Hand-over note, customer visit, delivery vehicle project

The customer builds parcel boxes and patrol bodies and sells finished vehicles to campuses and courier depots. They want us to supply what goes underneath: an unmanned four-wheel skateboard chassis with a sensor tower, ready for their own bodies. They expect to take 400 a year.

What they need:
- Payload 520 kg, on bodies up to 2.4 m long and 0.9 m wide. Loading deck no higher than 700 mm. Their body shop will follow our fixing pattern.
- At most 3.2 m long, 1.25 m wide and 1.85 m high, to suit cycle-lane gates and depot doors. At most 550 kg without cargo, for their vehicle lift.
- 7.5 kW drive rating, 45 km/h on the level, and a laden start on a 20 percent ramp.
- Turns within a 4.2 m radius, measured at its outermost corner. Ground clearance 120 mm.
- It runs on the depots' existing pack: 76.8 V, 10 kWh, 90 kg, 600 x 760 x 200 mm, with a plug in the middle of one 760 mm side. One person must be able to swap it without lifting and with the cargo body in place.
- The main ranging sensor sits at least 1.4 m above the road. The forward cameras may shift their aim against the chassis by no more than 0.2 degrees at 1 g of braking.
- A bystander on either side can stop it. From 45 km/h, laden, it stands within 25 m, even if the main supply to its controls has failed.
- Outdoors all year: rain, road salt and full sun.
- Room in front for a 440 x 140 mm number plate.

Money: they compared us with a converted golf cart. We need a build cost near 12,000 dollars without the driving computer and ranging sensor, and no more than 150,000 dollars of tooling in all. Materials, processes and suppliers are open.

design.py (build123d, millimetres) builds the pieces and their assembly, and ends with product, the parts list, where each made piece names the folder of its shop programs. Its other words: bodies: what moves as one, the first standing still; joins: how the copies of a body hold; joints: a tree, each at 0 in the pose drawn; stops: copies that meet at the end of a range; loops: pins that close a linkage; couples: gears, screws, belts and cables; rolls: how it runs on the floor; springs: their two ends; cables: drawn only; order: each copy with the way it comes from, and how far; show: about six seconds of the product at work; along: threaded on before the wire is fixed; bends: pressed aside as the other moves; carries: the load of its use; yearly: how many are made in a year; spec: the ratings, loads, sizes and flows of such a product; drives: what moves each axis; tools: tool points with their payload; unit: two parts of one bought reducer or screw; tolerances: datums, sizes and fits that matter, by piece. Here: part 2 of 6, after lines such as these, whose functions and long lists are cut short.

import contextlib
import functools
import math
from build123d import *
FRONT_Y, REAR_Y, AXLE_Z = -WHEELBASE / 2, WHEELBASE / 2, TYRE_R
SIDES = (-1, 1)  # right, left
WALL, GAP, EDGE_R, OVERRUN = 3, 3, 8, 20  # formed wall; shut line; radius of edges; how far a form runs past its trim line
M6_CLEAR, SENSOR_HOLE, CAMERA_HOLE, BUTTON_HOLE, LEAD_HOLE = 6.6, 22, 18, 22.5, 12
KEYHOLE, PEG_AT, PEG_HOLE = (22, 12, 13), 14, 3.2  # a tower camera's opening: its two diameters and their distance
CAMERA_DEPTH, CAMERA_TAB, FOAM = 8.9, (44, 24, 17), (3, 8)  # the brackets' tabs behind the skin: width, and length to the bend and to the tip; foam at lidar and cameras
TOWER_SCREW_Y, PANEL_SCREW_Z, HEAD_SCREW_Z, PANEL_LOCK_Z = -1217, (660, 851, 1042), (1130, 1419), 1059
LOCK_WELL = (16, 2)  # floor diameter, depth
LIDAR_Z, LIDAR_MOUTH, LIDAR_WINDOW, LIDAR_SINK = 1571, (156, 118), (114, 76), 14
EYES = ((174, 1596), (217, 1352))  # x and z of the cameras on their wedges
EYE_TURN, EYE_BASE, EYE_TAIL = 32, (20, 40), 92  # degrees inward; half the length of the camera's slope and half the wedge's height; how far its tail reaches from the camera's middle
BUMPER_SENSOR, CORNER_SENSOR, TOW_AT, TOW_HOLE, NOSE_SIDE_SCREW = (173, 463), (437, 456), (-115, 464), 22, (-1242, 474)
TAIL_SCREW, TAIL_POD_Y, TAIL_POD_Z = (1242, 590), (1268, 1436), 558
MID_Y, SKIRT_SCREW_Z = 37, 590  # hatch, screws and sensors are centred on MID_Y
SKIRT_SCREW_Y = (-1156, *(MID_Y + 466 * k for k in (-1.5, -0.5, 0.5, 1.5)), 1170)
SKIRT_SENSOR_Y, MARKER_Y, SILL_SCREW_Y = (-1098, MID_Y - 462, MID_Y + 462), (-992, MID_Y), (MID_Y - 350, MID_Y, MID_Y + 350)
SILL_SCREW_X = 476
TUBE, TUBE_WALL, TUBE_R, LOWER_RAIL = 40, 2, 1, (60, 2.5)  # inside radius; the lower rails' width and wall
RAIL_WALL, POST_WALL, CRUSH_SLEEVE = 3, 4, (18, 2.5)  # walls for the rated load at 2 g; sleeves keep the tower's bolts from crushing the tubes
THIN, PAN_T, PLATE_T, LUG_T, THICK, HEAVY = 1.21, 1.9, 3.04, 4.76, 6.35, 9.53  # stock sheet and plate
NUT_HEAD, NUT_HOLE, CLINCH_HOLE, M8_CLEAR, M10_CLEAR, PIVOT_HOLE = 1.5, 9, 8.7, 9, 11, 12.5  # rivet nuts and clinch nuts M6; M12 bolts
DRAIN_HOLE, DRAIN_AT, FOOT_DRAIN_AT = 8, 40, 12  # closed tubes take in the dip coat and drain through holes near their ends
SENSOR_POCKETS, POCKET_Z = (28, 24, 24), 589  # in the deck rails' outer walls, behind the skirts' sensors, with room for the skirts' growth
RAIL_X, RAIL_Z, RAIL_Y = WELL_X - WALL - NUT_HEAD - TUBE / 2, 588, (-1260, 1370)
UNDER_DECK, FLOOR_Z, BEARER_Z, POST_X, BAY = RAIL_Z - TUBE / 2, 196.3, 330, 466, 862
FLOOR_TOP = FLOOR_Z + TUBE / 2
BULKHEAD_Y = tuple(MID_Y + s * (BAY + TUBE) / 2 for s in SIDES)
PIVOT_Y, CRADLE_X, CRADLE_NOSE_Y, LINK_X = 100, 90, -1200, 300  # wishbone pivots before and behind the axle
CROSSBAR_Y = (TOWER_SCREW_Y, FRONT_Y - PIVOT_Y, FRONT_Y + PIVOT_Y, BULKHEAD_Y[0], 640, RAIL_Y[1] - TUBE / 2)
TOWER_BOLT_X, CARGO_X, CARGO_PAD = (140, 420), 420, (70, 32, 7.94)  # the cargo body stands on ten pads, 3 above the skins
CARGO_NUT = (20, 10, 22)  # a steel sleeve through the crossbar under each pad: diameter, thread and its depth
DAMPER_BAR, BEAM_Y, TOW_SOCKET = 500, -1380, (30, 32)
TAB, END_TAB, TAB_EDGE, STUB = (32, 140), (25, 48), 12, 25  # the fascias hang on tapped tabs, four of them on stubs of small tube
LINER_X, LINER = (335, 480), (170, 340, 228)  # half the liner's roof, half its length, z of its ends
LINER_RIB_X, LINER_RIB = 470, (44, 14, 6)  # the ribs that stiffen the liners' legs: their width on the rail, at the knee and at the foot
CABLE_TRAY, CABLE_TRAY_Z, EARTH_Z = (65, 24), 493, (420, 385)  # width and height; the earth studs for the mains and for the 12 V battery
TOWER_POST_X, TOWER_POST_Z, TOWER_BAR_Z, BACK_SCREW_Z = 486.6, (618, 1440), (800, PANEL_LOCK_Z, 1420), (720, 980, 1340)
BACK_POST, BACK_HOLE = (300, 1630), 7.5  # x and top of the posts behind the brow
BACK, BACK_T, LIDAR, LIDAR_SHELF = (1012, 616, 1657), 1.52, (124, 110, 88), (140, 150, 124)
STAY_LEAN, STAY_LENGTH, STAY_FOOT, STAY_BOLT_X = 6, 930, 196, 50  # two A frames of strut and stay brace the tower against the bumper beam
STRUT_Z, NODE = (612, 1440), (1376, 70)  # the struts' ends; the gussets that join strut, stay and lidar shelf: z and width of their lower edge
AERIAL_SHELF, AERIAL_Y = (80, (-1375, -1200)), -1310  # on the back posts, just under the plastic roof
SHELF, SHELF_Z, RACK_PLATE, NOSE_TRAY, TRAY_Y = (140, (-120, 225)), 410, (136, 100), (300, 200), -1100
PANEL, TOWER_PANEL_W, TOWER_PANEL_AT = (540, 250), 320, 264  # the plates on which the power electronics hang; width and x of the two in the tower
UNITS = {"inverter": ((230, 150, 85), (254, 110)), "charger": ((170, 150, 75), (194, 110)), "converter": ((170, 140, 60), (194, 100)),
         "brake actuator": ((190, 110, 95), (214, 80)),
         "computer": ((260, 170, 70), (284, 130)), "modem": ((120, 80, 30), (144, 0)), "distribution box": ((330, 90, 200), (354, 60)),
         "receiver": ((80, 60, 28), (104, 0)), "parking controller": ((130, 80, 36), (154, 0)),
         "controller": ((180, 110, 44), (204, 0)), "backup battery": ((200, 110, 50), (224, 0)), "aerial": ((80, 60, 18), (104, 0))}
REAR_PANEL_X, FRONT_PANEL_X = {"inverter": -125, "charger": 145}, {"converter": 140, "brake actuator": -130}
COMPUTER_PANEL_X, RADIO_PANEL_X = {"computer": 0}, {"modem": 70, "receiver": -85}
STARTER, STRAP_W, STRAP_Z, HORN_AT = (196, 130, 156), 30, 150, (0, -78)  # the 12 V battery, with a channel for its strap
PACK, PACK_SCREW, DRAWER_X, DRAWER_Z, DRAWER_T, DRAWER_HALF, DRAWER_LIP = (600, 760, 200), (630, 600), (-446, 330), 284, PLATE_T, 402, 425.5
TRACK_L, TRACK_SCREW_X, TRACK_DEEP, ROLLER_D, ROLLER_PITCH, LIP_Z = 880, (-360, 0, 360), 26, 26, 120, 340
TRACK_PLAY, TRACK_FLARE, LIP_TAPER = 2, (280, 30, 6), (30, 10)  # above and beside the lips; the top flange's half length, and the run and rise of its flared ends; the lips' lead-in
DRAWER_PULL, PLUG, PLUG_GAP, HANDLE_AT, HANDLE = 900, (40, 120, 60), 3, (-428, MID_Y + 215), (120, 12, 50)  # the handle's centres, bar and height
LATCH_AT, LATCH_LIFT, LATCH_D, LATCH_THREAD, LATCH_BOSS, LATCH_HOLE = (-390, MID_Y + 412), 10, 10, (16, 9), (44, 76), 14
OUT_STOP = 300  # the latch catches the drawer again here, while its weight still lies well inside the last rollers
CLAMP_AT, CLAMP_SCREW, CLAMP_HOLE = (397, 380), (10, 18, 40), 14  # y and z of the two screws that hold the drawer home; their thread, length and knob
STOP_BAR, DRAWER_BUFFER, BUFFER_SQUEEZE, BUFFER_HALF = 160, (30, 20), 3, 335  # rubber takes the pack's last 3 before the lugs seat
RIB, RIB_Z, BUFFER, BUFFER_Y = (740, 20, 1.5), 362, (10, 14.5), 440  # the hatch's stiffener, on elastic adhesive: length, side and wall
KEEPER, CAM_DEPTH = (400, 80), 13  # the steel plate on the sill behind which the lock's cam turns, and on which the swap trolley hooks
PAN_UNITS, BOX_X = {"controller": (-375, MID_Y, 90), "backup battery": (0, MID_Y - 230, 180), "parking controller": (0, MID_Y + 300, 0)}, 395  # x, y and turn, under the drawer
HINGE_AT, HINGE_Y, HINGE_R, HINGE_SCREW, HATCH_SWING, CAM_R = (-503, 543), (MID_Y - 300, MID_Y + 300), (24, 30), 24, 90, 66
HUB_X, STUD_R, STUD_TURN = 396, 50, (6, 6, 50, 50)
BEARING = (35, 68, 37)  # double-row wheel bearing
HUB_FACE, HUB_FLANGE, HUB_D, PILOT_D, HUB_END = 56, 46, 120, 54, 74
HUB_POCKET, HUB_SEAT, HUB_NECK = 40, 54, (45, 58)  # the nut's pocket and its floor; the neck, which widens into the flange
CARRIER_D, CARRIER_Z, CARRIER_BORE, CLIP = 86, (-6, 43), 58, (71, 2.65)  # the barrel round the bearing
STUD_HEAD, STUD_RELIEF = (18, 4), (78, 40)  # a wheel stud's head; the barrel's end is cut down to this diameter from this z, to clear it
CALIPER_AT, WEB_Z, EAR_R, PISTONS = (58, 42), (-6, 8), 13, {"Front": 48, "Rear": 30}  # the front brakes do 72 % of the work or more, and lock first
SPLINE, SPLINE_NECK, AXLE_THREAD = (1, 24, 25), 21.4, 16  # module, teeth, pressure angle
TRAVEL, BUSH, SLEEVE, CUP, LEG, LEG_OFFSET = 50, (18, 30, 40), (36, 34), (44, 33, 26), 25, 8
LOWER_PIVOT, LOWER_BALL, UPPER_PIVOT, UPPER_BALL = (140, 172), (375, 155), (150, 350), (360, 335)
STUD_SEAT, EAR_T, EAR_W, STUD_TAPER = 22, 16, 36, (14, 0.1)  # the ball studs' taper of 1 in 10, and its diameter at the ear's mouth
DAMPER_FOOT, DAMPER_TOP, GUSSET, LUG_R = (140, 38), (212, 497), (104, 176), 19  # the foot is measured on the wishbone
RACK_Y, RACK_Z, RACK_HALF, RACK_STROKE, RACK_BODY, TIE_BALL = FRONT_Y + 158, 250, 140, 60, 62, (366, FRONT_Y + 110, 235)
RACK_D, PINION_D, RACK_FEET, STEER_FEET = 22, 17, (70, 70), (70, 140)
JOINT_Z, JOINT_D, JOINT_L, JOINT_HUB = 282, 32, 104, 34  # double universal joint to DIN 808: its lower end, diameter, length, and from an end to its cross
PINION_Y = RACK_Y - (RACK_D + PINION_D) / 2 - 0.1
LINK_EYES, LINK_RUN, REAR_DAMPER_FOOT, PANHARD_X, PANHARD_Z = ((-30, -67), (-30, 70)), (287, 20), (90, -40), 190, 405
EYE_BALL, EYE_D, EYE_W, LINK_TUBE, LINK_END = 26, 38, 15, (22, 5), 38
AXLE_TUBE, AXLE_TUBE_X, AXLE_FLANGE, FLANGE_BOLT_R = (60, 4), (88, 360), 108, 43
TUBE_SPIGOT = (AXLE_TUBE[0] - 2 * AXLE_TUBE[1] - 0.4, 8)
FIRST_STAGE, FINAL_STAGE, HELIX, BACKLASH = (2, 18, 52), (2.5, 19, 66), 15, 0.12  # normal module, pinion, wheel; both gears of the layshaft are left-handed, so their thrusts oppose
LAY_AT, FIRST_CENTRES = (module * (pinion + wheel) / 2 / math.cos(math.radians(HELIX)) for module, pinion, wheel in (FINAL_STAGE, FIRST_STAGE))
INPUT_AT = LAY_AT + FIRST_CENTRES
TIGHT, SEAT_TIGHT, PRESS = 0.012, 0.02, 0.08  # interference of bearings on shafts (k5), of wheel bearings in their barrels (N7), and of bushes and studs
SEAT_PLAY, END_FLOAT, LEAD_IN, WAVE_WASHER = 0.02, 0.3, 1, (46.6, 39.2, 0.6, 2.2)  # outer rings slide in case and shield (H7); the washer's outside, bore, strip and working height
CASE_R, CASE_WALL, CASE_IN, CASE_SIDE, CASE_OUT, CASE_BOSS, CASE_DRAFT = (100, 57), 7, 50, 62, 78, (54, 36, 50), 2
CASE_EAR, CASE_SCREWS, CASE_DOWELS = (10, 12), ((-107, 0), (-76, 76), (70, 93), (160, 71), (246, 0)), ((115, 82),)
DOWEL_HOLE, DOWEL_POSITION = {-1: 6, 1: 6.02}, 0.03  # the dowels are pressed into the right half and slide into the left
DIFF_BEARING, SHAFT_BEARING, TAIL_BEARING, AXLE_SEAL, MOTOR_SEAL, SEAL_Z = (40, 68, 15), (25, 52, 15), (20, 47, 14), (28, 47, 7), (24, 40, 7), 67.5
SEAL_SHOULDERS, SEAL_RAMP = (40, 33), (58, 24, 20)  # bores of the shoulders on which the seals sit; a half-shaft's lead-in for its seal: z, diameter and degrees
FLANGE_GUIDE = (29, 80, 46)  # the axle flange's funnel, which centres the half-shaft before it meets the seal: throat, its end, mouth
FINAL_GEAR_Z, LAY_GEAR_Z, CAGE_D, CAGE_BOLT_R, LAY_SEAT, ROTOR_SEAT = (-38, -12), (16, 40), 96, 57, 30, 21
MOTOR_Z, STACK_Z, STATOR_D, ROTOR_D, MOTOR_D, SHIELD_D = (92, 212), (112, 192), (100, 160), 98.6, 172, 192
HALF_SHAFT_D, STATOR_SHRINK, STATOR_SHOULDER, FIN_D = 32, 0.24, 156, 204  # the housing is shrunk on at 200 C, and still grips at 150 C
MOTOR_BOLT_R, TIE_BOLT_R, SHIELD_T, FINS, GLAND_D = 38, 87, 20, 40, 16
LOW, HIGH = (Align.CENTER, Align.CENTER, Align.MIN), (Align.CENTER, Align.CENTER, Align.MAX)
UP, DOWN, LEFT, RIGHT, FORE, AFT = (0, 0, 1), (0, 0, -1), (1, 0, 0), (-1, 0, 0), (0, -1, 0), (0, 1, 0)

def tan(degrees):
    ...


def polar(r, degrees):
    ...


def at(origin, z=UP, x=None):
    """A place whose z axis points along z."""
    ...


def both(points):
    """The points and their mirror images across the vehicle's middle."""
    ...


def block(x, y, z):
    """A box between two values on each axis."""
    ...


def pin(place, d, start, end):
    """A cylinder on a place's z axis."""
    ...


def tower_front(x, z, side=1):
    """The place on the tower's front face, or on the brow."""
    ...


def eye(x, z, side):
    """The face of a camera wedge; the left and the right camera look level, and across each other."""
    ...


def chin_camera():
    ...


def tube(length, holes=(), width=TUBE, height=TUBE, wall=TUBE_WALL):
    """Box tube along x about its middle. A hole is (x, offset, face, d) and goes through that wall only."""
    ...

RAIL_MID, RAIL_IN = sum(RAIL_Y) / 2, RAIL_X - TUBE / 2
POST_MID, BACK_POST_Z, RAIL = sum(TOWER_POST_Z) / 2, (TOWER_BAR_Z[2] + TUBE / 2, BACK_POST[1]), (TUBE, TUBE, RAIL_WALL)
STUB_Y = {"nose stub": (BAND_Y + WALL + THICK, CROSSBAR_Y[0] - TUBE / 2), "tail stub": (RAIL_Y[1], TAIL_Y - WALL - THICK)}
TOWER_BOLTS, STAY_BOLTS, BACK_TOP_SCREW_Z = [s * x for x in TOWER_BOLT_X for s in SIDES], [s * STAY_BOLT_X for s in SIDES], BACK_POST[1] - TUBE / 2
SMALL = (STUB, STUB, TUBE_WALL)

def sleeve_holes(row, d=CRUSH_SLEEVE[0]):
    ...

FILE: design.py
def drained(length, holes=(), *section, face=DOWN, back=DRAIN_AT, off=0):
    """A closed tube, with a drain near each end, or one in its middle if it is short."""
    row = [s * (length / 2 - back) for s in SIDES] if length > 2 * back + 3 * DRAIN_HOLE else [0]
    return length, [*holes, *[(x, off, face, DRAIN_HOLE) for x in row]], *section


def deck_rail(side):
    """Its outer wall takes the skirt's rivet nuts and the backs of its sensors; the right one carries the hatch's hinges. Its ends are open."""
    outer = (0, -side, 0)
    holes = [(y - RAIL_MID, SKIRT_SCREW_Z - RAIL_Z, outer, NUT_HOLE) for y in (*SKIRT_SCREW_Y, TAIL_SCREW[0])]
    holes += [(y - RAIL_MID, POCKET_Z - RAIL_Z, outer, d) for y, d in zip(SKIRT_SENSOR_Y, SENSOR_POCKETS)]
    holes += [(y + s * HINGE_SCREW - RAIL_MID, 0, DOWN, NUT_HOLE) for y in HINGE_Y for s in SIDES] * (side < 0)
    return drained(RAIL_Y[1] - RAIL_Y[0], holes, *RAIL, back=1150)


TUBES = {  # length, holes, and width, height and wall where they differ; a tube without drains has an open end
    "right deck rail": deck_rail(-1),
    "left deck rail": deck_rail(1),
    "front crossbar": drained(2 * RAIL_IN, sleeve_holes(TOWER_BOLTS), back=160),
    "crossbar": drained(2 * RAIL_IN, sleeve_holes((-CARGO_X, CARGO_X), CARGO_NUT[0]), back=210),
    "spine": drained(CROSSBAR_Y[4] - CROSSBAR_Y[3] - TUBE),
    "nose spine": drained(CROSSBAR_Y[1] - CROSSBAR_Y[0] - TUBE),
    "nose post": drained(UNDER_DECK - TOW_AT[1] - TUBE / 2, face=UP, back=FOOT_DRAIN_AT),
    "post": (UNDER_DECK - FLOOR_Z + TUBE / 2, [], TUBE, TUBE, POST_WALL),
    "bulkhead bar": drained(2 * POST_X - TUBE),
    "bearer": drained(2 * POST_X - TUBE, [(x, 0, AFT, NUT_HOLE) for x in TRACK_SCREW_X]),
    "sill": drained(BAY, [(y - MID_Y, POST_X - SILL_SCREW_X, DOWN, NUT_HOLE) for y in SILL_SCREW_Y], off=8),
    "long rail": drained(BAY, [], *RAIL),
    "lower rail": drained(BULKHEAD_Y[0] - TUBE / 2 - CRADLE_NOSE_Y, [], LOWER_RAIL[0], TUBE, LOWER_RAIL[1]),
    "upright": drained(UNDER_DECK - FLOOR_TOP, face=UP, back=FOOT_DRAIN_AT),
    "cradle tie": drained(2 * PIVOT_Y - TUBE),
    "damper bar": (DAMPER_BAR, [], *RAIL),
    "bumper beam": (DAMPER_BAR, sleeve_holes(STAY_BOLTS), *RAIL),
    "panhard bar": drained(2 * LINK_X - TUBE),
    "crash tube": drained(FRONT_Y - PIVOT_Y - BEAM_Y - TUBE),
    **{name: drained(y1 - y0, [], *SMALL) for name, (y0, y1) in STUB_Y.items()},
    "stop bar": (STOP_BAR, [(BUFFER_HALF - BAY / 2 - TUBE + STOP_BAR / 2, 0, AFT, NUT_HOLE)]),
    "camera bar": drained(2 * BACK_POST[0] - TUBE),
    "tower post": (TOWER_POST_Z[1] - TOWER_POST_Z[0],  # it stands dry inside the skins, and is drilled on both sides to serve left and right
                   [(z - POST_MID, 0, face, NUT_HOLE) for row, faces in (((*PANEL_SCREW_Z, *HEAD_SCREW_Z), (UP, DOWN)), (BACK_SCREW_Z, (AFT,))) for z in row for face in faces]),
    "tower foot": drained(2 * TOWER_POST_X - TUBE, sleeve_holes(TOWER_BOLTS), face=FORE),
    "tower bar": drained(2 * TOWER_POST_X - TUBE),
    "tower strut": (STRUT_Z[1] - STRUT_Z[0], [], *SMALL),
    "stay foot": (STAY_FOOT, sleeve_holes(STAY_BOLTS)),
    "back post": drained(BACK_POST_Z[1] - BACK_POST_Z[0], [(BACK_TOP_SCREW_Z - sum(BACK_POST_Z) / 2, 0, AFT, NUT_HOLE)], face=UP, back=FOOT_DRAIN_AT),
}
TOWER_STAY = (STAY_LENGTH, [(FOOT_DRAIN_AT - STAY_LENGTH / 2, 0, AFT, DRAIN_HOLE)], *SMALL)


def make_right_deck_rail():
    return tube(*TUBES["right deck rail"])


def make_left_deck_rail():
    return tube(*TUBES["left deck rail"])


def make_nose_spine():
    return tube(*TUBES["nose spine"])


def make_nose_post():
    return tube(*TUBES["nose post"])


def make_bumper_beam():
    return tube(*TUBES["bumper beam"])


def make_tower_strut():
    return tube(*TUBES["tower strut"])


def make_stay_foot():
    return tube(*TUBES["stay foot"])


def make_tower_stay():
    """Its lower end is mitred to stand on the stay foot."""
    length, *rest = TOWER_STAY
    with BuildPart() as stay:
        add(tube(length + 2 * STUB, *rest))
        split(bisect_by=Plane.YZ.offset(length / 2), keep=Keep.BOTTOM)
        split(bisect_by=Plane(origin=(-length / 2, 0, 0), z_dir=(1, -tan(STAY_LEAN), 0)))
    return stay.part


def make_front_crossbar():
    return tube(*TUBES["front crossbar"])


def make_crossbar():
    return tube(*TUBES["crossbar"])


def make_spine():
    return tube(*TUBES["spine"])


def make_post():
    return tube(*TUBES["post"])


def make_bulkhead_bar():
    return tube(*TUBES["bulkhead bar"])


def make_bearer():
    return tube(*TUBES["bearer"])


def make_sill():
    return tube(*TUBES["sill"])


def make_long_rail():
    return tube(*TUBES["long rail"])


def make_lower_rail():
    return tube(*TUBES["lower rail"])


def make_upright():
    return tube(*TUBES["upright"])


def make_cradle_tie():
    return tube(*TUBES["cradle tie"])


def make_damper_bar():
    return tube(*TUBES["damper bar"])


def make_panhard_bar():
    return tube(*TUBES["panhard bar"])


def make_crash_tube():
    return tube(*TUBES["crash tube"])


def make_nose_stub():
    return tube(*TUBES["nose stub"])


def make_tail_stub():
    return tube(*TUBES["tail stub"])


def make_stop_bar():
    return tube(*TUBES["stop bar"])


def make_camera_bar():
    return tube(*TUBES["camera bar"])


def make_tower_post():
    return tube(*TUBES["tower post"])


def make_tower_foot():
    return tube(*TUBES["tower foot"])


def make_back_post():
    return tube(*TUBES["back post"])


def make_hatch_rib():
    return tube(RIB[0], (), RIB[1], RIB[1], RIB[2])


def make_tower_bar():
    return tube(*TUBES["tower bar"])


def plate(thickness, outline, holes=(), corner=0):
    """A flat piece on z = 0. The outline's points are (x, y) or (x, y, radius); a hole is (x, y, d)."""
    with BuildPart() as flat:
        with BuildSketch() as face:
            Polygon(*[point[:2] for point in outline], align=None)
            for x, y, *radius in outline:
                if radius or corner:
                    fillet(face.vertices().sort_by_distance((x, y))[0], radius[0] if radius else corner)
            for x, y, d in holes:
                with Locations((x, y)):
                    Circle(d / 2, mode=Mode.SUBTRACT)
        extrude(amount=thickness, dir=UP)
    return flat.part


def oblong(length, width):
    return [(-length / 2, -width / 2), (length / 2, -width / 2), (length / 2, width / 2), (-length / 2, width / 2)]


def grid(pitch, x=0.0, y=0.0):
    """Two or four points about a middle."""
    return [(x + u * pitch[0] / 2, y + v * pitch[1] / 2) for u in SIDES for v in (SIDES if pitch[1] else (0,))]


def unit_holes(row):
    return [(u, v, CLINCH_HOLE) for name, x in row.items() for u, v in grid(UNITS[name][1], x)]


def bend_radius(thickness):
    return 1.5 * thickness


def bends(line):
    """How far a line turns left at each of its corners, in degrees."""
    ways = [Vector(b) - Vector(a) for a, b in zip(line, line[1:])]
    return [math.degrees(math.atan2(u.cross(v).Z, u.dot(v))) for u, v in zip(ways, ways[1:])]


def sheet_face(line, by):
    """The line moved to its left."""
    normals = [Vector(UP).cross(Vector(b) - Vector(a)).normalized() for a, b in zip(line, line[1:])]
    return [Vector(point) + (u + v) * by / (1 + u.dot(v)) for point, u, v in zip(line, [normals[0], *normals], [*normals, normals[-1]])]


def folded(thickness, line, width, holes=(), nibs=()):
    """Sheet folded along x: line gives the corners (y, z) of its middle plane. A hole is (x, y, z, axis, d).
    A nib is a corner cut off: (end of the line, side in x, length along x, length along the line)."""
    with BuildPart() as sheet:
        with BuildSketch(Plane.YZ):
            with BuildLine():
                for s in SIDES:
                    FilletPolyline(*(face := sheet_face(line, s * thickness / 2)), radius=[bend_radius(thickness) + thickness * (s * turn < 0) for turn in bends(line)])
                for end in (0, -1):
                    Line(sheet_face(line, -thickness / 2)[end], face[end])
            make_face()
        extrude(amount=width / 2, both=True)
        for *point, axis, d in holes:
            add(pin(at(point, axis), d, -thickness, thickness), mode=Mode.SUBTRACT)
        for end, side, across, along in nibs:
            corner, inward = Vector(side * width / 2, *line[end]), (Vector(0, *line[1 if end == 0 else -2]) - Vector(0, *line[end])).normalized()
            extrude(Face(Wire.make_polygon([corner, corner - Vector(side * across, 0, 0), corner + inward * along])), amount=thickness, both=True, mode=Mode.SUBTRACT)
    return sheet.part


def lug(reach, width, foot=None):
    """A lug with its pivot hole at the origin and its square end at y = reach."""
    half = (foot or width) / 2
    return plate(LUG_T, [(-width / 2, -LUG_R, LUG_R - 4), (width / 2, -LUG_R, LUG_R - 4), (half, reach), (-half, reach)], [(0, 0, PIVOT_HOLE)])


def make_wishbone_plate():
    (xl, zl), (xu, zu), inner, outer = LOWER_PIVOT, UPPER_PIVOT, CRADLE_X - TUBE / 2 + 6, CRADLE_X + TUBE / 2
    return plate(LUG_T, [(inner, FLOOR_TOP), (outer, FLOOR_TOP), (outer, zl - 20, 6), (xl + 20, zl - 20, 18), (xl + 20, zl + 16, 12), (outer + 16, zl + 52, 12),
                         (outer + 16, zu - 56, 12),
                         (xu + 20, zu - 16, 12), (xu + 20, zu + 20, 18), (inner, zu + 34, 6)], [(xl, zl, PIVOT_HOLE), (xu, zu, PIVOT_HOLE)])


def link_eyes(frame):
    """y and z of the lower and the upper link's eyes, on the axle or on the frame."""
    return [(REAR_Y + y - frame * LINK_RUN[0], AXLE_Z + z + frame * LINK_RUN[1]) for y, z in LINK_EYES]


def make_link_plate():
    (y, low), (_, high), root = *link_eyes(True), BULKHEAD_Y[1] + TUBE / 2
    return plate(LUG_T, [(root, low - 16), (y + 20, low - 22, 18), (y + 20, high + 20, 18), (root, high + 20)], [(y, low, PIVOT_HOLE), (y, high, PIVOT_HOLE)])


def make_damper_lug():
    return lug(UNDER_DECK - 10 - DAMPER_TOP[1], 2 * LUG_R, 60)


def make_panhard_lug():
    return lug(PANHARD_Z - AXLE_Z - math.sqrt((AXLE_TUBE[0] / 2) ** 2 - (BUSH[2] / 2) ** 2), 2 * LUG_R, 80)


def make_fascia_tab():
    return plate(THICK, [(x + TAB[0] / 2 - TAB_EDGE, y + TAB[1] / 2 - TAB_EDGE) for x, y in oblong(*TAB)], [(0, 0, 6)], 3)


def make_end_tab():
    return plate(THICK, [(x, y + END_TAB[1] / 2 - TAB_EDGE) for x, y in oblong(*END_TAB)], [(0, 0, 6)], 3)


def make_cargo_pad():
    return plate(CARGO_PAD[2], oblong(*CARGO_PAD[:2]), [(0, 0, M10_CLEAR)], 4)


def make_clamp_plate():
    """It is welded behind a post, and tapped for the drawer's clamp screw. x runs across the bay from its middle, y upward."""
    y, z = CLAMP_AT
    return plate(HEAVY, [(y - 13, z - 24), (BAY / 2 + TUBE - 4, z - 24), (BAY / 2 + TUBE - 4, z + 24), (y - 13, z + 24)], [(y, z, CLAMP_SCREW[0])], 4)


def make_clamp_lug():
    """It is welded over a front corner of the drawer."""
    y, z = CLAMP_AT
    return plate(THICK, [(y - 62, DRAWER_Z), (y + 3, DRAWER_Z), (y + 23, LIP_Z), (y + 23, z + 22), (y - 25, z + 22)], [(y, z, CLAMP_HOLE)], 5)


def make_latch_boss():
    """It lies on a bearer, and holds the latch over the drawer's lip."""
    return plate(THICK, [(x, y + LATCH_BOSS[1] / 2 - LATCH_THREAD[0] - 2) for x, y in oblong(*LATCH_BOSS)], [(0, 0, LATCH_THREAD[0])], 4)


def make_hatch_keeper():
    return plate(PLATE_T, oblong(*KEEPER), corner=6)


LINER_LINE = [(-LINER[1], LINER[2] - UNDER_DECK), (-LINER[1], LINER[0] - LINER[1]), (-LINER[0], -THIN / 2), (LINER[0], -THIN / 2), (LINER[1], LINER[0] - LINER[1]),
              (LINER[1], LINER[2] - UNDER_DECK)]


def make_liner_rib():
    """It stands on the dry side of a liner's leg, and hangs from the deck rail."""
    line = [(point.X, point.Y) for point in sheet_face(LINER_LINE, THIN / 2)[3:]]
    return plate(PAN_T, [*line, *[(y + width, z) for (y, z), width in zip(line, LINER_RIB)][::-1]])


PAN_AT = {"distribution box": at((BOX_X, MID_Y, FLOOR_TOP + PAN_T), UP, AFT),
          **{name: Pos(x, y, FLOOR_TOP + PAN_T) * Rot(0, 0, turn) for name, (x, y, turn) in PAN_UNITS.items()}}
PAN_SCREWS = [tuple((place * Pos(*point, 0)).position)[:2] for name, place in PAN_AT.items() for point in grid(UNITS[name][1])]


def make_floor_pan():
    """It laps half over sills and bulkhead bars, and is notched round the posts."""
    x, y, notch = POST_X, (BAY + TUBE) / 2, TUBE / 2 + 2
    quarter = [(x, y - notch), (x - notch, y - notch), (x - notch, y)]
    outline = [(u * a, v * b) for u, v in ((1, 1), (-1, 1), (-1, -1), (1, -1)) for a, b in quarter[::u * v]]
    return plate(PAN_T, outline, [(x, y - MID_Y, M6_CLEAR) for x, y in PAN_SCREWS], 3)


def make_rear_panel():
    return plate(PLATE_T, oblong(*PANEL), unit_holes(REAR_PANEL_X), 8)


def make_front_panel():
    return plate(PLATE_T, oblong(*PANEL), unit_holes(FRONT_PANEL_X), 8)


def tower_plate(row):
    return plate(PLATE_T, oblong(TOWER_PANEL_W, TOWER_BAR_Z[1] - TOWER_BAR_Z[0] + TUBE / 2), unit_holes(row), 8)


def make_computer_panel():
    return tower_plate(COMPUTER_PANEL_X)


def make_radio_panel():
    return tower_plate(RADIO_PANEL_X)


AERIAL_NUTS = [(x, y, CLINCH_HOLE) for x, y in grid(UNITS["aerial"][1], AERIAL_Y)]


def make_aerial_shelf():
    """It is the aerial's ground plane. x runs aft."""
    width, ends = AERIAL_SHELF
    return plate(PLATE_T, [(x + sum(ends) / 2, y) for x, y in oblong(ends[1] - ends[0], width)], AERIAL_NUTS, 4)


def make_lidar_gusset():
    """It stands beside the lidar's bracket; x runs aft from the front of the tower's bars, y upward."""
    (low, width), top, reach = NODE, LIDAR_Z - LIDAR[2] / 2, LIDAR_SHELF[1] - 4
    return plate(PLATE_T, [(-width, low), (0, low), (0, top), (-reach, top), (-reach, top - 12)], corner=3)


def make_rack_plate():
    return plate(THICK, oblong(*RACK_PLATE), [(x, y, M8_CLEAR) for x, y in grid(RACK_FEET)], 4)


def make_steering_shelf():
    width, ends = SHELF
    return plate(THICK, [(x, y + sum(ends) / 2) for x, y in oblong(width, ends[1] - ends[0])],
                 [(0, PINION_Y - FRONT_Y, JOINT_D + 8), *[(x, y, M8_CLEAR) for x, y in grid(STEER_FEET, 0, PINION_Y - FRONT_Y)]], 4)


TRAY_NUTS = [HORN_AT, *grid((STARTER[0] + 46, 0), 0, 25)]


def make_nose_tray():
    return plate(PLATE_T, oblong(*NOSE_TRAY), [(x, y, CLINCH_HOLE) for x, y in TRAY_NUTS], 8)


BACK_SCREWS = both([*[(TOWER_POST_X, z) for z in BACK_SCREW_Z], (BACK_POST[0], BACK_TOP_SCREW_Z)])


def make_tower_back():
    width, z0, z1 = BACK
    return plate(BACK_T, [(-width / 2, 0, 2), (width / 2, 0, 2), (width / 2, z1 - z0, 8), (-width / 2, z1 - z0, 8)], [(x, z - z0, BACK_HOLE) for x, z in BACK_SCREWS])


HANDLE_SCREWS = [(HANDLE_AT[0], HANDLE_AT[1] + s * HANDLE[0] / 2) for s in SIDES]
LATCH_HOLES = [(LATCH_AT[0] + BUFFER_SQUEEZE - (LATCH_HOLE - LATCH_D) / 2 + pull, LATCH_AT[1]) for pull in (0, OUT_STOP)]

def camera_bracket(face, run, root_y):
    """A tab behind a camera's opening, and an arm back to the tower frame. face is the opening's y, and run the tab's way (y, z) from its bend to its free end."""
    run, (foot, tip) = Vector(run), CAMERA_TAB[1:]
    inward = Vector(run.Y, -run.X)
    middle = Vector(face, 0) + inward * (CAMERA_DEPTH + PLATE_T / 2)
    bend, axis, chin = middle - run * foot, (0, inward.X, inward.Y), face == chin_camera().position.Y
    pegs = [(0, middle + run * PEG_AT)] if chin else [(s * PEG_AT, middle) for s in SIDES]  # an eye's bracket is turned over for the other side
    holes = [(x, point.X, point.Y, axis, d) for points, d in (([(0, middle)], CAMERA_HOLE + 0.2), (pegs, PEG_HOLE)) for x, point in points]
    return PLATE_T, [tuple(middle + run * (foot if chin else tip))[:2], tuple(bend)[:2], (root_y, bend.Y)], CAMERA_TAB[0], holes, [(0, s, 9, 9) for s in SIDES]


TOWER_FRONT_Y, EYE_RUN = TOWER_SCREW_Y - TUBE / 2, (-math.sin(math.radians(EYE_TURN)), math.cos(math.radians(EYE_TURN)))
FOLDS = {  # thickness, middle line, width, holes, nibs
    **{f"{level} camera bracket": camera_bracket(eye(*spot, 1).position.Y, EYE_RUN, TOWER_FRONT_Y) for level, spot in zip(("upper", "lower"), EYES)},
    "chin camera bracket": camera_bracket(chin_camera().position.Y, tuple(Plane(chin_camera()).y_dir)[1:], TOWER_FRONT_Y - PLATE_T),
    "cable tray": (THIN, [(s * (CABLE_TRAY[0] - THIN) / 2, z) for s in SIDES for z in (CABLE_TRAY[1], THIN / 2)[::-s]], BAY + 2 * TUBE + 2 * PLATE_T, []),
    "arch liner": (THIN, LINER_LINE, LINER_X[1] - LINER_X[0], []),
    "lidar bracket": (PLATE_T, [(-LIDAR_SHELF[1], -PLATE_T / 2), (-PLATE_T / 2, -PLATE_T / 2), (-PLATE_T / 2, -LIDAR_SHELF[2])], LIDAR_SHELF[0],
                      [(x, y, -PLATE_T / 2, UP, M6_CLEAR) for x, y in grid((90, 60), 0, -107)]),
    "battery strap": (THIN, [(s * y, z) for s in SIDES
                             for y, z in ((STARTER[0] / 2 + 38, THIN / 2), (STARTER[0] / 2 + 3, THIN / 2), (STARTER[0] / 2 + 3, STRAP_Z + THIN / 2))[::-s]], STRAP_W,
                      [(0, s * (STARTER[0] / 2 + 23), THIN / 2, UP, M6_CLEAR) for s in SIDES]),
    "drawer": (DRAWER_T, [(s * y, z) for s in SIDES
            for y, z in ((DRAWER_LIP, LIP_Z - DRAWER_Z + DRAWER_T / 2), (DRAWER_HALF - 10, LIP_Z - DRAWER_Z + DRAWER_T / 2), (DRAWER_HALF - 10, DRAWER_T / 2))[::-s]],
            DRAWER_X[1] - DRAWER_X[0],
               [(x - sum(DRAWER_X) / 2, y - MID_Y, z + DRAWER_T / 2, UP, d) for points, z, d in (
                   (grid(PACK_SCREW, 0, MID_Y), 0, M8_CLEAR), (LATCH_HOLES, LIP_Z - DRAWER_Z, LATCH_HOLE), (HANDLE_SCREWS, 0, M6_CLEAR)) for x, y in points],
               [(end, 1, *LIP_TAPER) for end in (0, -1)]),
}


def make_cable_tray():
    return folded(*FOLDS["cable tray"])


def make_arch_liner():
    return folded(*FOLDS["arch liner"])


def make_lidar_bracket():
    return folded(*FOLDS["lidar bracket"])


def make_upper_camera_bracket():
    return folded(*FOLDS["upper camera bracket"])


def make_lower_camera_bracket():
    return folded(*FOLDS["lower camera bracket"])


def make_chin_camera_bracket():
    return folded(*FOLDS["chin camera bracket"])


def make_battery_strap():
    return folded(*FOLDS["battery strap"])


def make_drawer():
    return folded(*FOLDS["drawer"])


def steps(start, *runs, edge=0.5, inside=False):
    """The profile (z, d) of a turned piece from its runs (d, end z), with every outside corner chamfered."""
    points, way = [], -1 if inside else 1
    for k, (d, end) in enumerate(runs):
        rise = [way * (d - runs[j][0]) if 0 <= j < len(runs) else math.inf for j in (k - 1, k + 1)]
        foot = [[] if height < 2 * edge + 0.05 else [(z, d - 2 * way * edge)] for height, z in zip(rise, (start, end))]
        points += [*foot[0], (start + edge, d)] if rise[0] > 2 * edge > 0 else [(start, d)]
        points += [(end - edge, d), *foot[1]] if rise[1] > 2 * edge > 0 else [(end, d)]
        start = end
    return points


def turned(outer, bore=()):
    """A piece turned about z from its outer profile and its bore."""
    with BuildPart() as piece:
        with BuildSketch(Plane.XZ):
            Polygon(*[(d / 2, z) for z, d in [*outer, *(bore or [(outer[0][0], 0), (outer[-1][0], 0)])[::-1]]], align=None)
        revolve(axis=Axis.Z)
    return piece.part


def round_tube(d, wall, z0, z1):
    return turned(steps(z0, (d, z1), edge=0), steps(z0, (d - 2 * wall, z1), edge=0))


STAY_D, STAY_THREAD = 14, 20
PANEL_LOCK = tower_front(0, PANEL_LOCK_Z) * Pos(0, 0, -LOCK_WELL[1])
STAY_L = round(TOWER_SCREW_Y - TUBE / 2 - PANEL_LOCK.position.Y - WALL - 0.2, 1)


def make_panel_stay():
    with BuildPart() as stay:
        Cylinder(STAY_D / 2, STAY_L, align=LOW)
        with Locations((0, 0, STAY_L)):
            Cylinder(3, STAY_THREAD, align=HIGH, mode=Mode.SUBTRACT)
            Cylinder(2.5, STAY_THREAD + 5, align=HIGH, mode=Mode.SUBTRACT)
    return stay.part


def make_crush_sleeve():
    return round_tube(*CRUSH_SLEEVE, 0, TUBE)


def make_cargo_nut():
    """It is welded through a crossbar. The pad lies on its end, so the bolt of the cargo body clamps solid steel; rain runs out below."""
    size, d, depth = CARGO_NUT
    with BuildPart() as nut:
        Cylinder(size / 2, TUBE, align=LOW)
        with Locations((0, 0, TUBE)):
            Cylinder(d / 2, depth, align=HIGH, mode=Mode.SUBTRACT)
            Cylinder((d - 1.5) / 2, TUBE, align=HIGH, mode=Mode.SUBTRACT)
    return nut.part


def make_tow_socket():
    return turned(steps(0, TOW_SOCKET, edge=0), steps(0, (16, TOW_SOCKET[1]), edge=0))


# ======== Front suspension
def arm_length(pivot, ball):
    return math.dist(pivot, ball)


def arm_place(pivot, ball, side):
    """A wishbone's own frame: x from its pivot axis to its ball."""
    return Pos(side * pivot[0], FRONT_Y, pivot[1]) * Rot(0, 0, 90 - 90 * side) * Rot(0, math.degrees(math.atan2(pivot[1] - ball[1], ball[0] - pivot[0])), 0)


def leg_place(reach):
    """A wishbone leg runs from its sleeve to one side of the ball joint's cup."""
    start = Vector(SLEEVE[0] / 2 - 3, PIVOT_Y)
    run = Vector(reach, 0) - start
    return Pos(start) * Rot(0, 0, math.degrees(math.atan2(run.Y, run.X) + math.asin(LEG_OFFSET / run.length)))


def leg_notches(reach):
    """Where sleeve and cup cut into a leg, in its own frame."""
    back = leg_place(reach).inverse()
    return [(back * at((0, PIVOT_Y, 0), AFT, RIGHT), SLEEVE[0]), (back * Pos(reach, 0, 0), CUP[0])]


def leg_ends(reach):
    return -8, round(leg_notches(reach)[1][0].position.X) - 10


def leg(reach):
    start, end = leg_ends(reach)
    with BuildPart() as bar:
        add(Pos((start + end) / 2, 0, 0) * tube(end - start, (), LEG, LEG))
        add([pin(place, d, -40, 40) for place, d in leg_notches(reach)], mode=Mode.SUBTRACT)
    return bar.part


def make_lower_leg():
    return leg(arm_length(LOWER_PIVOT, LOWER_BALL))


def make_upper_leg():
    return leg(arm_length(UPPER_PIVOT, UPPER_BALL))


RINGS = {  # outer profile, bore
    "sleeve": (steps(-SLEEVE[1] / 2, (SLEEVE[0], SLEEVE[1] / 2)), steps(-SLEEVE[1] / 2, (BUSH[1], SLEEVE[1] / 2), inside=True)),
    "ball cup": (steps(-CUP[2] / 2, (CUP[0], CUP[2] / 2), edge=0.3), steps(-CUP[2] / 2, (CUP[1], CUP[2] / 2), inside=True)),
    "thrust ring": (steps(-8, (44, 0)), steps(-8, (26.2, 0), edge=0.6, inside=True)),
    "hub": ([*steps(2, (BEARING[0] + 2 * TIGHT, BEARING[2]), (HUB_NECK[0], BEARING[2] + 3))[:-2], (BEARING[2] + 3, HUB_NECK[0]), (HUB_FLANGE, HUB_NECK[1]),
             *steps(HUB_FLANGE, (HUB_D, HUB_FACE), (PILOT_D, HUB_END))],
            steps(2, (SPLINE[0] * SPLINE[1] - 2 + 0.2, HUB_SEAT), (HUB_POCKET, HUB_END), inside=True)),
    "rotor spacer": (steps(STACK_Z[1], (28, MOTOR_Z[1])), steps(STACK_Z[1], (ROTOR_SEAT + 0.1, MOTOR_Z[1]), inside=True)),
    "axle flange": (steps(CASE_OUT - 3, (AXLE_SEAL[1] - 0.05, CASE_OUT), (AXLE_FLANGE, AXLE_TUBE_X[0]), (TUBE_SPIGOT[0], AXLE_TUBE_X[0] + TUBE_SPIGOT[1])),
                    [*steps(CASE_OUT - 3, FLANGE_GUIDE[:2], inside=True)[:2], (FLANGE_GUIDE[1], FLANGE_GUIDE[0]), (AXLE_TUBE_X[0] + TUBE_SPIGOT[1], FLANGE_GUIDE[2])]),
    "front shield": (steps(CASE_OUT - 3, (MOTOR_SEAL[1] - 0.05, CASE_OUT), (SHIELD_D, MOTOR_Z[0]), (STATOR_SHOULDER - 0.05, MOTOR_Z[0] + 2)),
                     steps(CASE_OUT - 3, (28, MOTOR_Z[0] + 2), inside=True)),
    "rear shield": (steps(MOTOR_Z[1] - 3, (STATOR_D[1] - 0.05, MOTOR_Z[1]), (SHIELD_D, MOTOR_Z[1] + SHIELD_T)),
                    steps(MOTOR_Z[1] - 3, (TAIL_BEARING[1] + SEAT_PLAY, MOTOR_Z[1] + TAIL_BEARING[2] + WAVE_WASHER[3]), (38, MOTOR_Z[1] + SHIELD_T), inside=True)),
}


def make_sleeve():
    return turned(*RINGS["sleeve"])


def make_ball_cup():
    return turned(*RINGS["ball cup"])


def make_gusset():
    reach = arm_length(LOWER_PIVOT, LOWER_BALL)
    wide = lambda x: PIVOT_Y * (reach - x) / reach + 14
    return plate(PLATE_T, [(x, s * wide(x)) for s in SIDES for x in GUSSET[::-s]], corner=4)


def make_damper_foot_lug():
    return lug(DAMPER_FOOT[1] - LEG / 2 - PLATE_T, 2 * LUG_R, 52)


def hub_place(side, y, z=0.0):
    """The frame of a wheel's pieces: z outboard, x forward."""
    return at((side * (HUB_X + z), y, AXLE_Z), (side, 0, 0), FORE)


def barrel():
    """The barrel and the caliper ears, which knuckle and rear carrier share, as cast."""
    with BuildPart() as body:
        with BuildSketch(Plane.XY.offset(CARRIER_Z[0])):
            Circle(CARRIER_D / 2)
        extrude(amount=CARRIER_Z[1] - CARRIER_Z[0])
        with BuildSketch(Plane.XY.offset(WEB_Z[0])):
            for s in SIDES:
                with Locations(Rot(0, 0, s * math.degrees(math.atan2(CALIPER_AT[1], CALIPER_AT[0])))):
                    SlotCenterPoint((0, 0), (math.hypot(*CALIPER_AT), 0), 2 * EAR_R)
            Rectangle(200, 200, align=(Align.MAX, Align.CENTER), mode=Mode.SUBTRACT)
        extrude(amount=WEB_Z[1] - WEB_Z[0])
    return body.part


def lead_in(x, d, z, way=1):
    """The chamfer at the mouth of a bore that opens toward way."""
    return at((x, 0, z), (0, 0, -way)) * Solid.make_cone(d / 2 + 2 * LEAD_IN, d / 2 - LEAD_IN, 3 * LEAD_IN, Plane((0, 0, -LEAD_IN)))


def bearing_seat(back):
    """What is machined in a barrel: shoulder, seat with its lead-in, circlip groove, the caliper's holes, and the relief for the wheel studs' heads."""
    return [pin(Pos(), CARRIER_BORE, back, 0), pin(Pos(), BEARING[1] - SEAT_TIGHT, 0, CARRIER_Z[1]), lead_in(0, BEARING[1], CARRIER_Z[1]),
            pin(Pos(), CLIP[0], BEARING[2], BEARING[2] + CLIP[1]), *[pin(Pos(CALIPER_AT[0], s * CALIPER_AT[1], 0), 10.5, *WEB_Z) for s in SIDES],
            round_tube(CARRIER_D + 2, (CARRIER_D + 2 - STUD_RELIEF[0]) / 2, STUD_RELIEF[1], CARRIER_Z[1])]


def knuckle_ears(side):
    """The middle of each ball stud's ear, in the knuckle's frame: lower, upper, steering arm."""
    back, mid = hub_place(side, FRONT_Y).inverse(), STUD_SEAT + EAR_T / 2
    points = ((LOWER_BALL[0], FRONT_Y, LOWER_BALL[1] + mid), (UPPER_BALL[0], FRONT_Y, UPPER_BALL[1] - mid), (*TIE_BALL[:2], TIE_BALL[2] + mid))
    return [(back * Pos(side * x, y, z)).position for x, y, z in points]


def steering_arm(side):
    """The arm's outline, as x and z of the knuckle."""
    eye = knuckle_ears(side)[2]
    return [(0, WEB_Z[1]), (-CARRIER_D / 2, WEB_Z[1]), (eye.X - 11, eye.Z + 10), (eye.X + 10, eye.Z - 11), (-20, WEB_Z[0] - 10), (-20, WEB_Z[0]), (0, WEB_Z[0])]


def knuckle_blank(side):
    lower, upper, eye = knuckle_ears(side)
    with BuildPart() as body:
        add(barrel())
        add(block((-EAR_W / 2, EAR_W / 2), (lower.Y, upper.Y), WEB_Z))
        for ear in (lower, upper):
            with BuildSketch(Plane.XZ.offset(-ear.Y)):
                with Locations((0, ear.Z)):
                    Circle(EAR_W / 2)
                    Rectangle(EAR_W, WEB_Z[1] - ear.Z, align=(Align.CENTER, Align.MIN))
            extrude(amount=EAR_T / 2, both=True)
        with BuildSketch(Plane.XZ.offset(-eye.Y)):
            Polygon(*steering_arm(side), align=None)
            with Locations((eye.X, eye.Z)):
                Circle(15.5)
        extrude(amount=EAR_T / 2, both=True)
    return body.part


def taper_d(depth):
    return STUD_TAPER[0] - STUD_TAPER[1] * depth


def stud_seats(side):
    """The mouth of each ear's tapered seat, looking along its stud."""
    return [at(ear, (0, side * way, 0)) * Pos(0, 0, -EAR_T / 2) for ear, way in zip(knuckle_ears(side), (-1, 1, -1))]


def knuckle(side):
    with BuildPart() as body:
        add(knuckle_blank(side))
        add(bearing_seat(CARRIER_Z[0] - 12), mode=Mode.SUBTRACT)
        with Locations(*stud_seats(side)):
            Cone(taper_d(0) / 2, taper_d(EAR_T) / 2, EAR_T, align=LOW, mode=Mode.SUBTRACT)
    return body.part


def make_right_knuckle():
    return knuckle(-1)


def make_left_knuckle():
    return knuckle(1)


# ======== Hubs and rear axle
def pitch_d(module, teeth, helix=HELIX):
    return module * teeth / math.cos(math.radians(helix))


def gear_face(module, teeth, angle=20, helix=0, thin=BACKLASH / 2, tip=1.0, root=1.25):
    """Involute teeth across the axis, one of them on +x; thin is taken off each tooth's thickness."""
    pitch, rad = pitch_d(module, teeth, helix) / 2, math.atan(tan(angle) / math.cos(math.radians(helix)))
    base, top, foot = pitch * math.cos(rad), pitch + tip * module, pitch - root * module
    involute = lambda r: math.tan(a := math.acos(min(base / r, 1))) - a
    half = lambda r: math.degrees(math.pi / (2 * teeth) - thin / (2 * pitch) + involute(pitch) - involute(r))
    start = max(base, foot)
    radii = [start + (top - start) * (k / 4) ** 1.5 for k in range(5)]
    edges, point = [], lambda r, turn: Vector(polar(r, turn))
    for k in range(teeth):
        mid, nxt = 360 * k / teeth, 360 * (k + 1) / teeth
        for s in SIDES:
            edges.append(Edge.make_spline([point(r, mid + s * half(r)) for r in radii]))
            edges += [Edge.make_line(point(foot, mid + s * half(start)), point(start, mid + s * half(start)))] if foot < start else []
        edges += [Edge.make_line(point(top, mid - half(top)), point(top, mid + half(top))),
                  Edge.make_line(point(foot, mid + half(start)), point(foot, nxt - half(start)))]
    return Face(Wire(edges))


def toothed(blank, *cuts):
    """A turned blank with straight teeth (module, teeth, pressure angle, from z, to z) cut into it."""
    with BuildPart() as gear:
        add(blank)
        for module, teeth, angle, z0, z1 in cuts:
            with BuildSketch(Plane.XY.offset(z0)):
                Circle(module * (teeth + 4) / 2)
                add(gear_face(module, teeth, angle, tip=1.1), mode=Mode.SUBTRACT)
            extrude(amount=z1 - z0, mode=Mode.SUBTRACT)
    return gear.part


def helical(blank, module, teeth, helix, z0, z1):
    """A turned blank with helical teeth, right-handed for a positive helix; a tooth lies on +x halfway along them."""
    twist = math.degrees((z1 - z0) * tan(helix) / (pitch_d(module, teeth) / 2))
    with BuildPart() as gear:
        add(blank)
        with BuildSketch(Plane.XY.offset(z0)) as gaps:
            Circle(pitch_d(module, teeth) / 2 + 2 * module)
            add(gear_face(module, teeth, helix=helix, tip=1.1), rotation=-twist / 2, mode=Mode.SUBTRACT)
        add(Solid.extrude_linear_with_rotation(gaps.sketch.face(), (0, 0, z0), (0, 0, z1 - z0), twist), mode=Mode.SUBTRACT)
    return gear.part


def spline_outline():
    """The broached bore that fits the half-shaft's spline."""
    module, teeth, angle = SPLINE
    pitch, flank = module * teeth / 2, lambda rise: math.degrees((math.pi * module / 4 + 0.06 - rise * tan(angle) * (1 if rise > 0 else 0.72)) / (pitch + rise))
    return [polar(pitch + rise, 360 * k / teeth + s * flank(rise)) for k in range(teeth) for s in SIDES for rise in (-0.95, 0, 1.1)[::-s]]


def splined(piece, z0, z1):
    with BuildPart() as hub:
        add(piece)
        with BuildSketch(Plane.XY.offset(z0)):
            Polygon(*spline_outline(), align=None)
        extrude(amount=z1 - z0, mode=Mode.SUBTRACT)
    return hub.part


def bolt_circle(radius, count, start=0):
    return [polar(radius, start + 360 * k / count) for k in range(count)]


def pierced(piece, *patterns):
    """A piece with through holes along z: each pattern is (points, d)."""
    with BuildPart() as work:
        add(piece)
        for points, d in patterns:
            with Locations(*points):
                Cylinder(d / 2, 1000, mode=Mode.SUBTRACT)
    return work.part


def make_hub():
    return pierced(splined(turned(*RINGS["hub"]), 2, HUB_SEAT), (bolt_circle(STUD_R, 4), 12))


def make_thrust_ring():
    return turned(*RINGS["thrust ring"])


SPLINE_D = SPLINE[0] * (SPLINE[1] + 2)
HUB_SPLINE = (14, HUB_SEAT - 2)
PIN_SPLINE = (20, HUB_SPLINE[1])  # the hub pin's neck lets the hob run out before the head
SHAFT_SPLINES = ((16, 44), tuple(HUB_X + z for z in HUB_SPLINE))
PINION_Z = ((LAY_GEAR_Z[0] - 2, LAY_GEAR_Z[1] + 2), (FINAL_GEAR_Z[0] - 2, FINAL_GEAR_Z[1] + 2))
SEAT_END, SHAFT_SEAT = CASE_IN + SHAFT_BEARING[2], SHAFT_BEARING[0] + TIGHT
SEAL_LAND = round(SEAL_RAMP[0] + (AXLE_SEAL[0] - SEAL_RAMP[1]) / 2 / tan(SEAL_RAMP[2]), 1)
tip_d = lambda module, teeth: round(pitch_d(module, teeth) + 2 * module, 1)
SHAFTS = {
    "hub pin": steps(-8, (44, 0), (SPLINE_NECK, PIN_SPLINE[0]), (SPLINE_D, PIN_SPLINE[1]), (AXLE_THREAD, HUB_END - 2)),
    "half-shaft": [(SHAFT_SPLINES[0][0], SPLINE_D - 2), *steps(SHAFT_SPLINES[0][0] + 2, (SPLINE_D, SHAFT_SPLINES[0][1]), (SPLINE_NECK, SEAL_RAMP[0]), edge=0), SEAL_RAMP[:2],
                   *steps(SEAL_LAND, (AXLE_SEAL[0], AXLE_TUBE_X[0]), (HALF_SHAFT_D, HUB_X - 8), (SPLINE_D, HUB_X - 2), (SPLINE_NECK, SHAFT_SPLINES[1][0]),
                          (SPLINE_D, SHAFT_SPLINES[1][1]), (AXLE_THREAD, HUB_X + HUB_END - 2), edge=0)],
    "layshaft": steps(-SEAT_END, (SHAFT_SEAT, -CASE_IN), (31, PINION_Z[1][0]), (tip_d(*FINAL_STAGE[:2]), PINION_Z[1][1]), (38, LAY_GEAR_Z[0]), (LAY_SEAT + 0.03, CASE_IN),
                      (SHAFT_SEAT, SEAT_END)),
    "motor shaft": steps(-SEAT_END, (SHAFT_SEAT, -CASE_IN), (31, PINION_Z[0][0]),
                         (tip_d(*FIRST_STAGE[:2]), PINION_Z[0][1]), (31, CASE_IN), (SHAFT_SEAT, SEAT_END), (MOTOR_SEAL[0], STACK_Z[0]), (ROTOR_SEAT + TIGHT, MOTOR_Z[1]),
                         (TAIL_BEARING[0] + TIGHT, MOTOR_Z[1] + TAIL_BEARING[2]), (12 + 2 * TIGHT, MOTOR_Z[1] + SHIELD_T + 12)),
}
KEYS = {"Gear key": ("layshaft", LAY_SEAT, sum(LAY_GEAR_Z) / 2, 22), "Rotor key": ("motor shaft", ROTOR_SEAT, sum(STACK_Z) / 2, 50)}  # shaft, seat, middle, length
CENTRE_HOLE = 5  # the 60 degree centres on which the gearbox shafts are turned and ground


def key_size(name):
    """Width, height and depth in the shaft, to DIN 6885."""
    return (8, 7, 4) if KEYS[name][1] > 22 else (6, 6, 3.5)


def key_place(name):
    _, seat, z, _ = KEYS[name]
    return at((seat / 2 - key_size(name)[2], 0, z), LEFT, UP)


def keyway_top(name):
    return KEYS[name][1] / 2 - key_size(name)[2] + key_size(name)[1] + 0.3


def keyway(name, span):
    """The slot for a key in its hub."""
    return block((0, keyway_top(name)), [s * key_size(name)[0] / 2 for s in SIDES], span)


def gearbox_shaft(name, stage, helix, span):
    outer = SHAFTS[name]
    with BuildPart() as shaft:
        add(helical(turned(outer), *stage[:2], helix, *span))
        add([key_place(key) * make_key(key) for key in KEYS if KEYS[key][0] == name], mode=Mode.SUBTRACT)
        for z, way in ((outer[0][0], UP), (outer[-1][0], DOWN)):
            with Locations(at((0, 0, z), way)):
                Cone(CENTRE_HOLE / 2, 0, CENTRE_HOLE / 2 / tan(30), align=LOW, mode=Mode.SUBTRACT)
    return shaft.part


def make_layshaft():
    return gearbox_shaft("layshaft", FINAL_STAGE, -HELIX, PINION_Z[1])


def make_motor_shaft():
    return gearbox_shaft("motor shaft", FIRST_STAGE, HELIX, PINION_Z[0])


def make_hub_pin():
    return toothed(turned(SHAFTS["hub pin"]), (*SPLINE, *PIN_SPLINE))


def make_half_shaft():
    return toothed(turned(SHAFTS["half-shaft"]), *[(*SPLINE, *span) for span in SHAFT_SPLINES])


GEARS = {name: (steps(z0, (tip_d(stage[0], stage[2]), z1)), steps(z0, (bore, z1), inside=True))
         for name, stage, (z0, z1), bore in (("lay gear", FIRST_STAGE, LAY_GEAR_Z, LAY_SEAT), ("final gear", FINAL_STAGE, FINAL_GEAR_Z, CAGE_D + 0.03))}


def make_lay_gear():
    with BuildPart() as gear:
        add(helical(turned(*GEARS["lay gear"]), FIRST_STAGE[0], FIRST_STAGE[2], -HELIX, *LAY_GEAR_Z))
        add(keyway("Gear key", LAY_GEAR_Z), mode=Mode.SUBTRACT)
    return gear.part


def make_final_gear():
    return pierced(helical(turned(*GEARS["final gear"]), FINAL_STAGE[0], FINAL_STAGE[2], HELIX, *FINAL_GEAR_Z), (bolt_circle(CAGE_BOLT_R, 6), 8.5))


def mirrored(points):
    return [(x, s * y) for x, y in points for s in (SIDES if y else (1,))]


def case_outline(inset, z=0.0):
    """The outline round final gear and input pinion."""
    (r0, r1), lean = (r - inset for r in CASE_R), math.degrees(math.acos((CASE_R[0] - CASE_R[1]) / INPUT_AT))
    aft = lambda turn: Vector(INPUT_AT, 0) + Vector(polar(r1, turn))
    with BuildSketch(Plane.XY.offset(z)) as outline:
        with BuildLine():
            ThreePointArc(polar(r0, lean), (-r0, 0), polar(r0, -lean))
            ThreePointArc(aft(-lean), aft(0), aft(lean))
            for turn in (lean, -lean):
                Line(polar(r0, turn), aft(turn))
        make_face()
    return outline.sketch


def case_hollow(stock=0.0):
    with BuildPart() as hollow:
        extrude(case_outline(CASE_WALL - tan(CASE_DRAFT) * stock, -stock), amount=CASE_IN + stock, dir=UP, taper=CASE_DRAFT)
        fillet(hollow.faces().sort_by(Axis.Z)[-1].edges(), 2)
    return hollow.part


def case_shell(stock=0.0):
    """The outside of one half of the gear case, with stock on its two faces. Both halves come from this pattern."""
    lean, floor = tan(CASE_DRAFT), CASE_SIDE
    cone = lambda x, y, r, z0, z1: Solid.make_cone(r - lean * z0, r - lean * z1, z1 - z0, Plane((x, y, z0)))
    with BuildPart() as case:
        extrude(case_outline(-lean * stock, -stock), amount=floor + stock, dir=UP, taper=CASE_DRAFT)
        fillet(case.faces().sort_by(Axis.Z)[-1].edges(), 4)
        add([cone(x, 0, r + lean * CASE_OUT, floor - 1, CASE_OUT + stock) for x, r in zip((0, LAY_AT, INPUT_AT), (*CASE_BOSS[:2], CASE_BOSS[2] - 2))])
        add([cone(x, y, CASE_EAR[0], -stock, CASE_EAR[1]) for x, y in mirrored((*CASE_SCREWS, *CASE_DOWELS))])
    return case.part


CASE_SEATS = ((0, DIFF_BEARING[1] + SEAT_PLAY), (LAY_AT, SHAFT_BEARING[1] + SEAT_PLAY), (INPUT_AT, SHAFT_BEARING[1] + SEAT_PLAY))
SEAT_FLOOR = SEAT_END + END_FLOAT / 2
CASE_BORES = [*[(x, d, SEAT_FLOOR) for x, d in CASE_SEATS], *[(x, round(d) - 10, SEAT_END + 1) for x, d in CASE_SEATS]]  # x, diameter and depth from the joint face
SEAL_BORES = list(zip((0, INPUT_AT), (AXLE_SEAL[1], MOTOR_SEAL[1]), SEAL_SHOULDERS))  # x, diameter, and the bore of the shoulder; from the outer face
CASE_THREADS = {s: bolt_circle(FLANGE_BOLT_R, 6, 30) + [(INPUT_AT + x, y) for x, y in bolt_circle(MOTOR_BOLT_R, 4, 45)] * (s > 0) for s in SIDES}  # M8, in the outer face
PLUG_AT, SPOT_FACE, CASE_THREAD = {"Breather": (20, -79), "Drain plug": (20, 79)}, (19.05, CASE_SIDE - 1.5), 18  # in the right half; 0.8 litres of oil go in at the breather


def case(side):
    with BuildPart() as half:
        add(case_shell())
        add(case_hollow(), mode=Mode.SUBTRACT)
        add([pin(Pos(x, 0, 0), d, CASE_IN - 1, z) for x, d, z in CASE_BORES], mode=Mode.SUBTRACT)
        add([lead_in(x, d, CASE_IN, -1) for x, d in CASE_SEATS], mode=Mode.SUBTRACT)
        for x, d, shoulder in SEAL_BORES:
            add([pin(Pos(x, 0, 0), d, SEAL_Z, CASE_OUT), pin(Pos(x, 0, 0), shoulder, SEAT_END, SEAL_Z), lead_in(x, d, CASE_OUT)], mode=Mode.SUBTRACT)
        add([pin(Pos(x, y, 0), d, 0, CASE_EAR[1]) for points, d in ((CASE_SCREWS, 6 if side > 0 else M6_CLEAR), (CASE_DOWELS, DOWEL_HOLE[side])) for x, y in mirrored(points)],
            mode=Mode.SUBTRACT)
        if side < 0:
            add([pin(Pos(x, y, 0), d, z, CASE_SIDE) for x, y in PLUG_AT.values() for d, z in ((12, CASE_IN - 1), SPOT_FACE)], mode=Mode.SUBTRACT)
        with Locations(*[(x, y, CASE_OUT) for x, y in CASE_THREADS[side]]):
            Cylinder(4, CASE_THREAD, align=HIGH, mode=Mode.SUBTRACT)
            Cylinder(3.4, CASE_THREAD + 4, align=HIGH, mode=Mode.SUBTRACT)
    return half.part


def make_right_gear_case():
    return case(-1)


def make_left_gear_case():
    return case(1)


def make_axle_flange():
    return pierced(turned(*RINGS["axle flange"]), (bolt_circle(FLANGE_BOLT_R, 6, 30), 9))


def make_axle_tube():
    return round_tube(*AXLE_TUBE, *AXLE_TUBE_X)


NECK_Z, NECK_BORE, NECK_RELIEF = AXLE_TUBE_X[1] - HUB_X, 42, -10


def carrier_blank():
    """Its spigot centres it in the axle tube for welding. The barrel is cored to its foot, so that its wall is even past the ears' roots."""
    spigot, length = TUBE_SPIGOT
    with BuildPart() as body:
        add(barrel())
        add(turned([(NECK_Z - length, spigot - 2), (NECK_Z - length + 1, spigot), (NECK_Z, spigot), (NECK_Z, AXLE_TUBE[0]), (-22, AXLE_TUBE[0]), (CARRIER_Z[0], CARRIER_D)]))
        add([pin(Pos(), NECK_BORE, NECK_Z - length, CARRIER_Z[1]), pin(Pos(), CARRIER_BORE - 4, *CARRIER_Z)], mode=Mode.SUBTRACT)
    return body.part


def make_rear_carrier():
    """Its seat is bored after welding, in line with the pilot of the axle flange."""
    with BuildPart() as body:
        add(carrier_blank())
        add(bearing_seat(NECK_RELIEF), mode=Mode.SUBTRACT)
    return body.part


def make_axle_plate():
    (y, low), (_, high), (aft, foot) = *LINK_EYES, REAR_DAMPER_FOOT
    return plate(LUG_T, [(y - 20, low - 20, 18), (y + 24, low - 20, 18), (aft + 20, foot - 18, 16), (aft + 20, foot + 16, 16), (44, 28, 18), (y + 16, high + 20, 14),
                         (y - 20, high + 20, 18)],
                 [(0, 0, AXLE_TUBE[0] + 0.3), *[(u, v, PIVOT_HOLE) for u, v in (*LINK_EYES, REAR_DAMPER_FOOT)]])


LINK_L, LINK_THREAD = {"trailing link": math.hypot(*LINK_RUN), "panhard rod": 2 * PANHARD_X}, 32


def link(name):
    """A thick tube, tapped M14 at both ends for its rod ends."""
    z0, z1 = LINK_END, LINK_L[name] - LINK_END
    return turned(steps(z0, (LINK_TUBE[0], z1), edge=0), steps(z0, (14, z0 + LINK_THREAD), (LINK_TUBE[0] - 2 * LINK_TUBE[1], z1 - LINK_THREAD), (14, z1), edge=0))


def make_trailing_link():
    return link("trailing link")


def make_panhard_rod():
    return link("panhard rod")
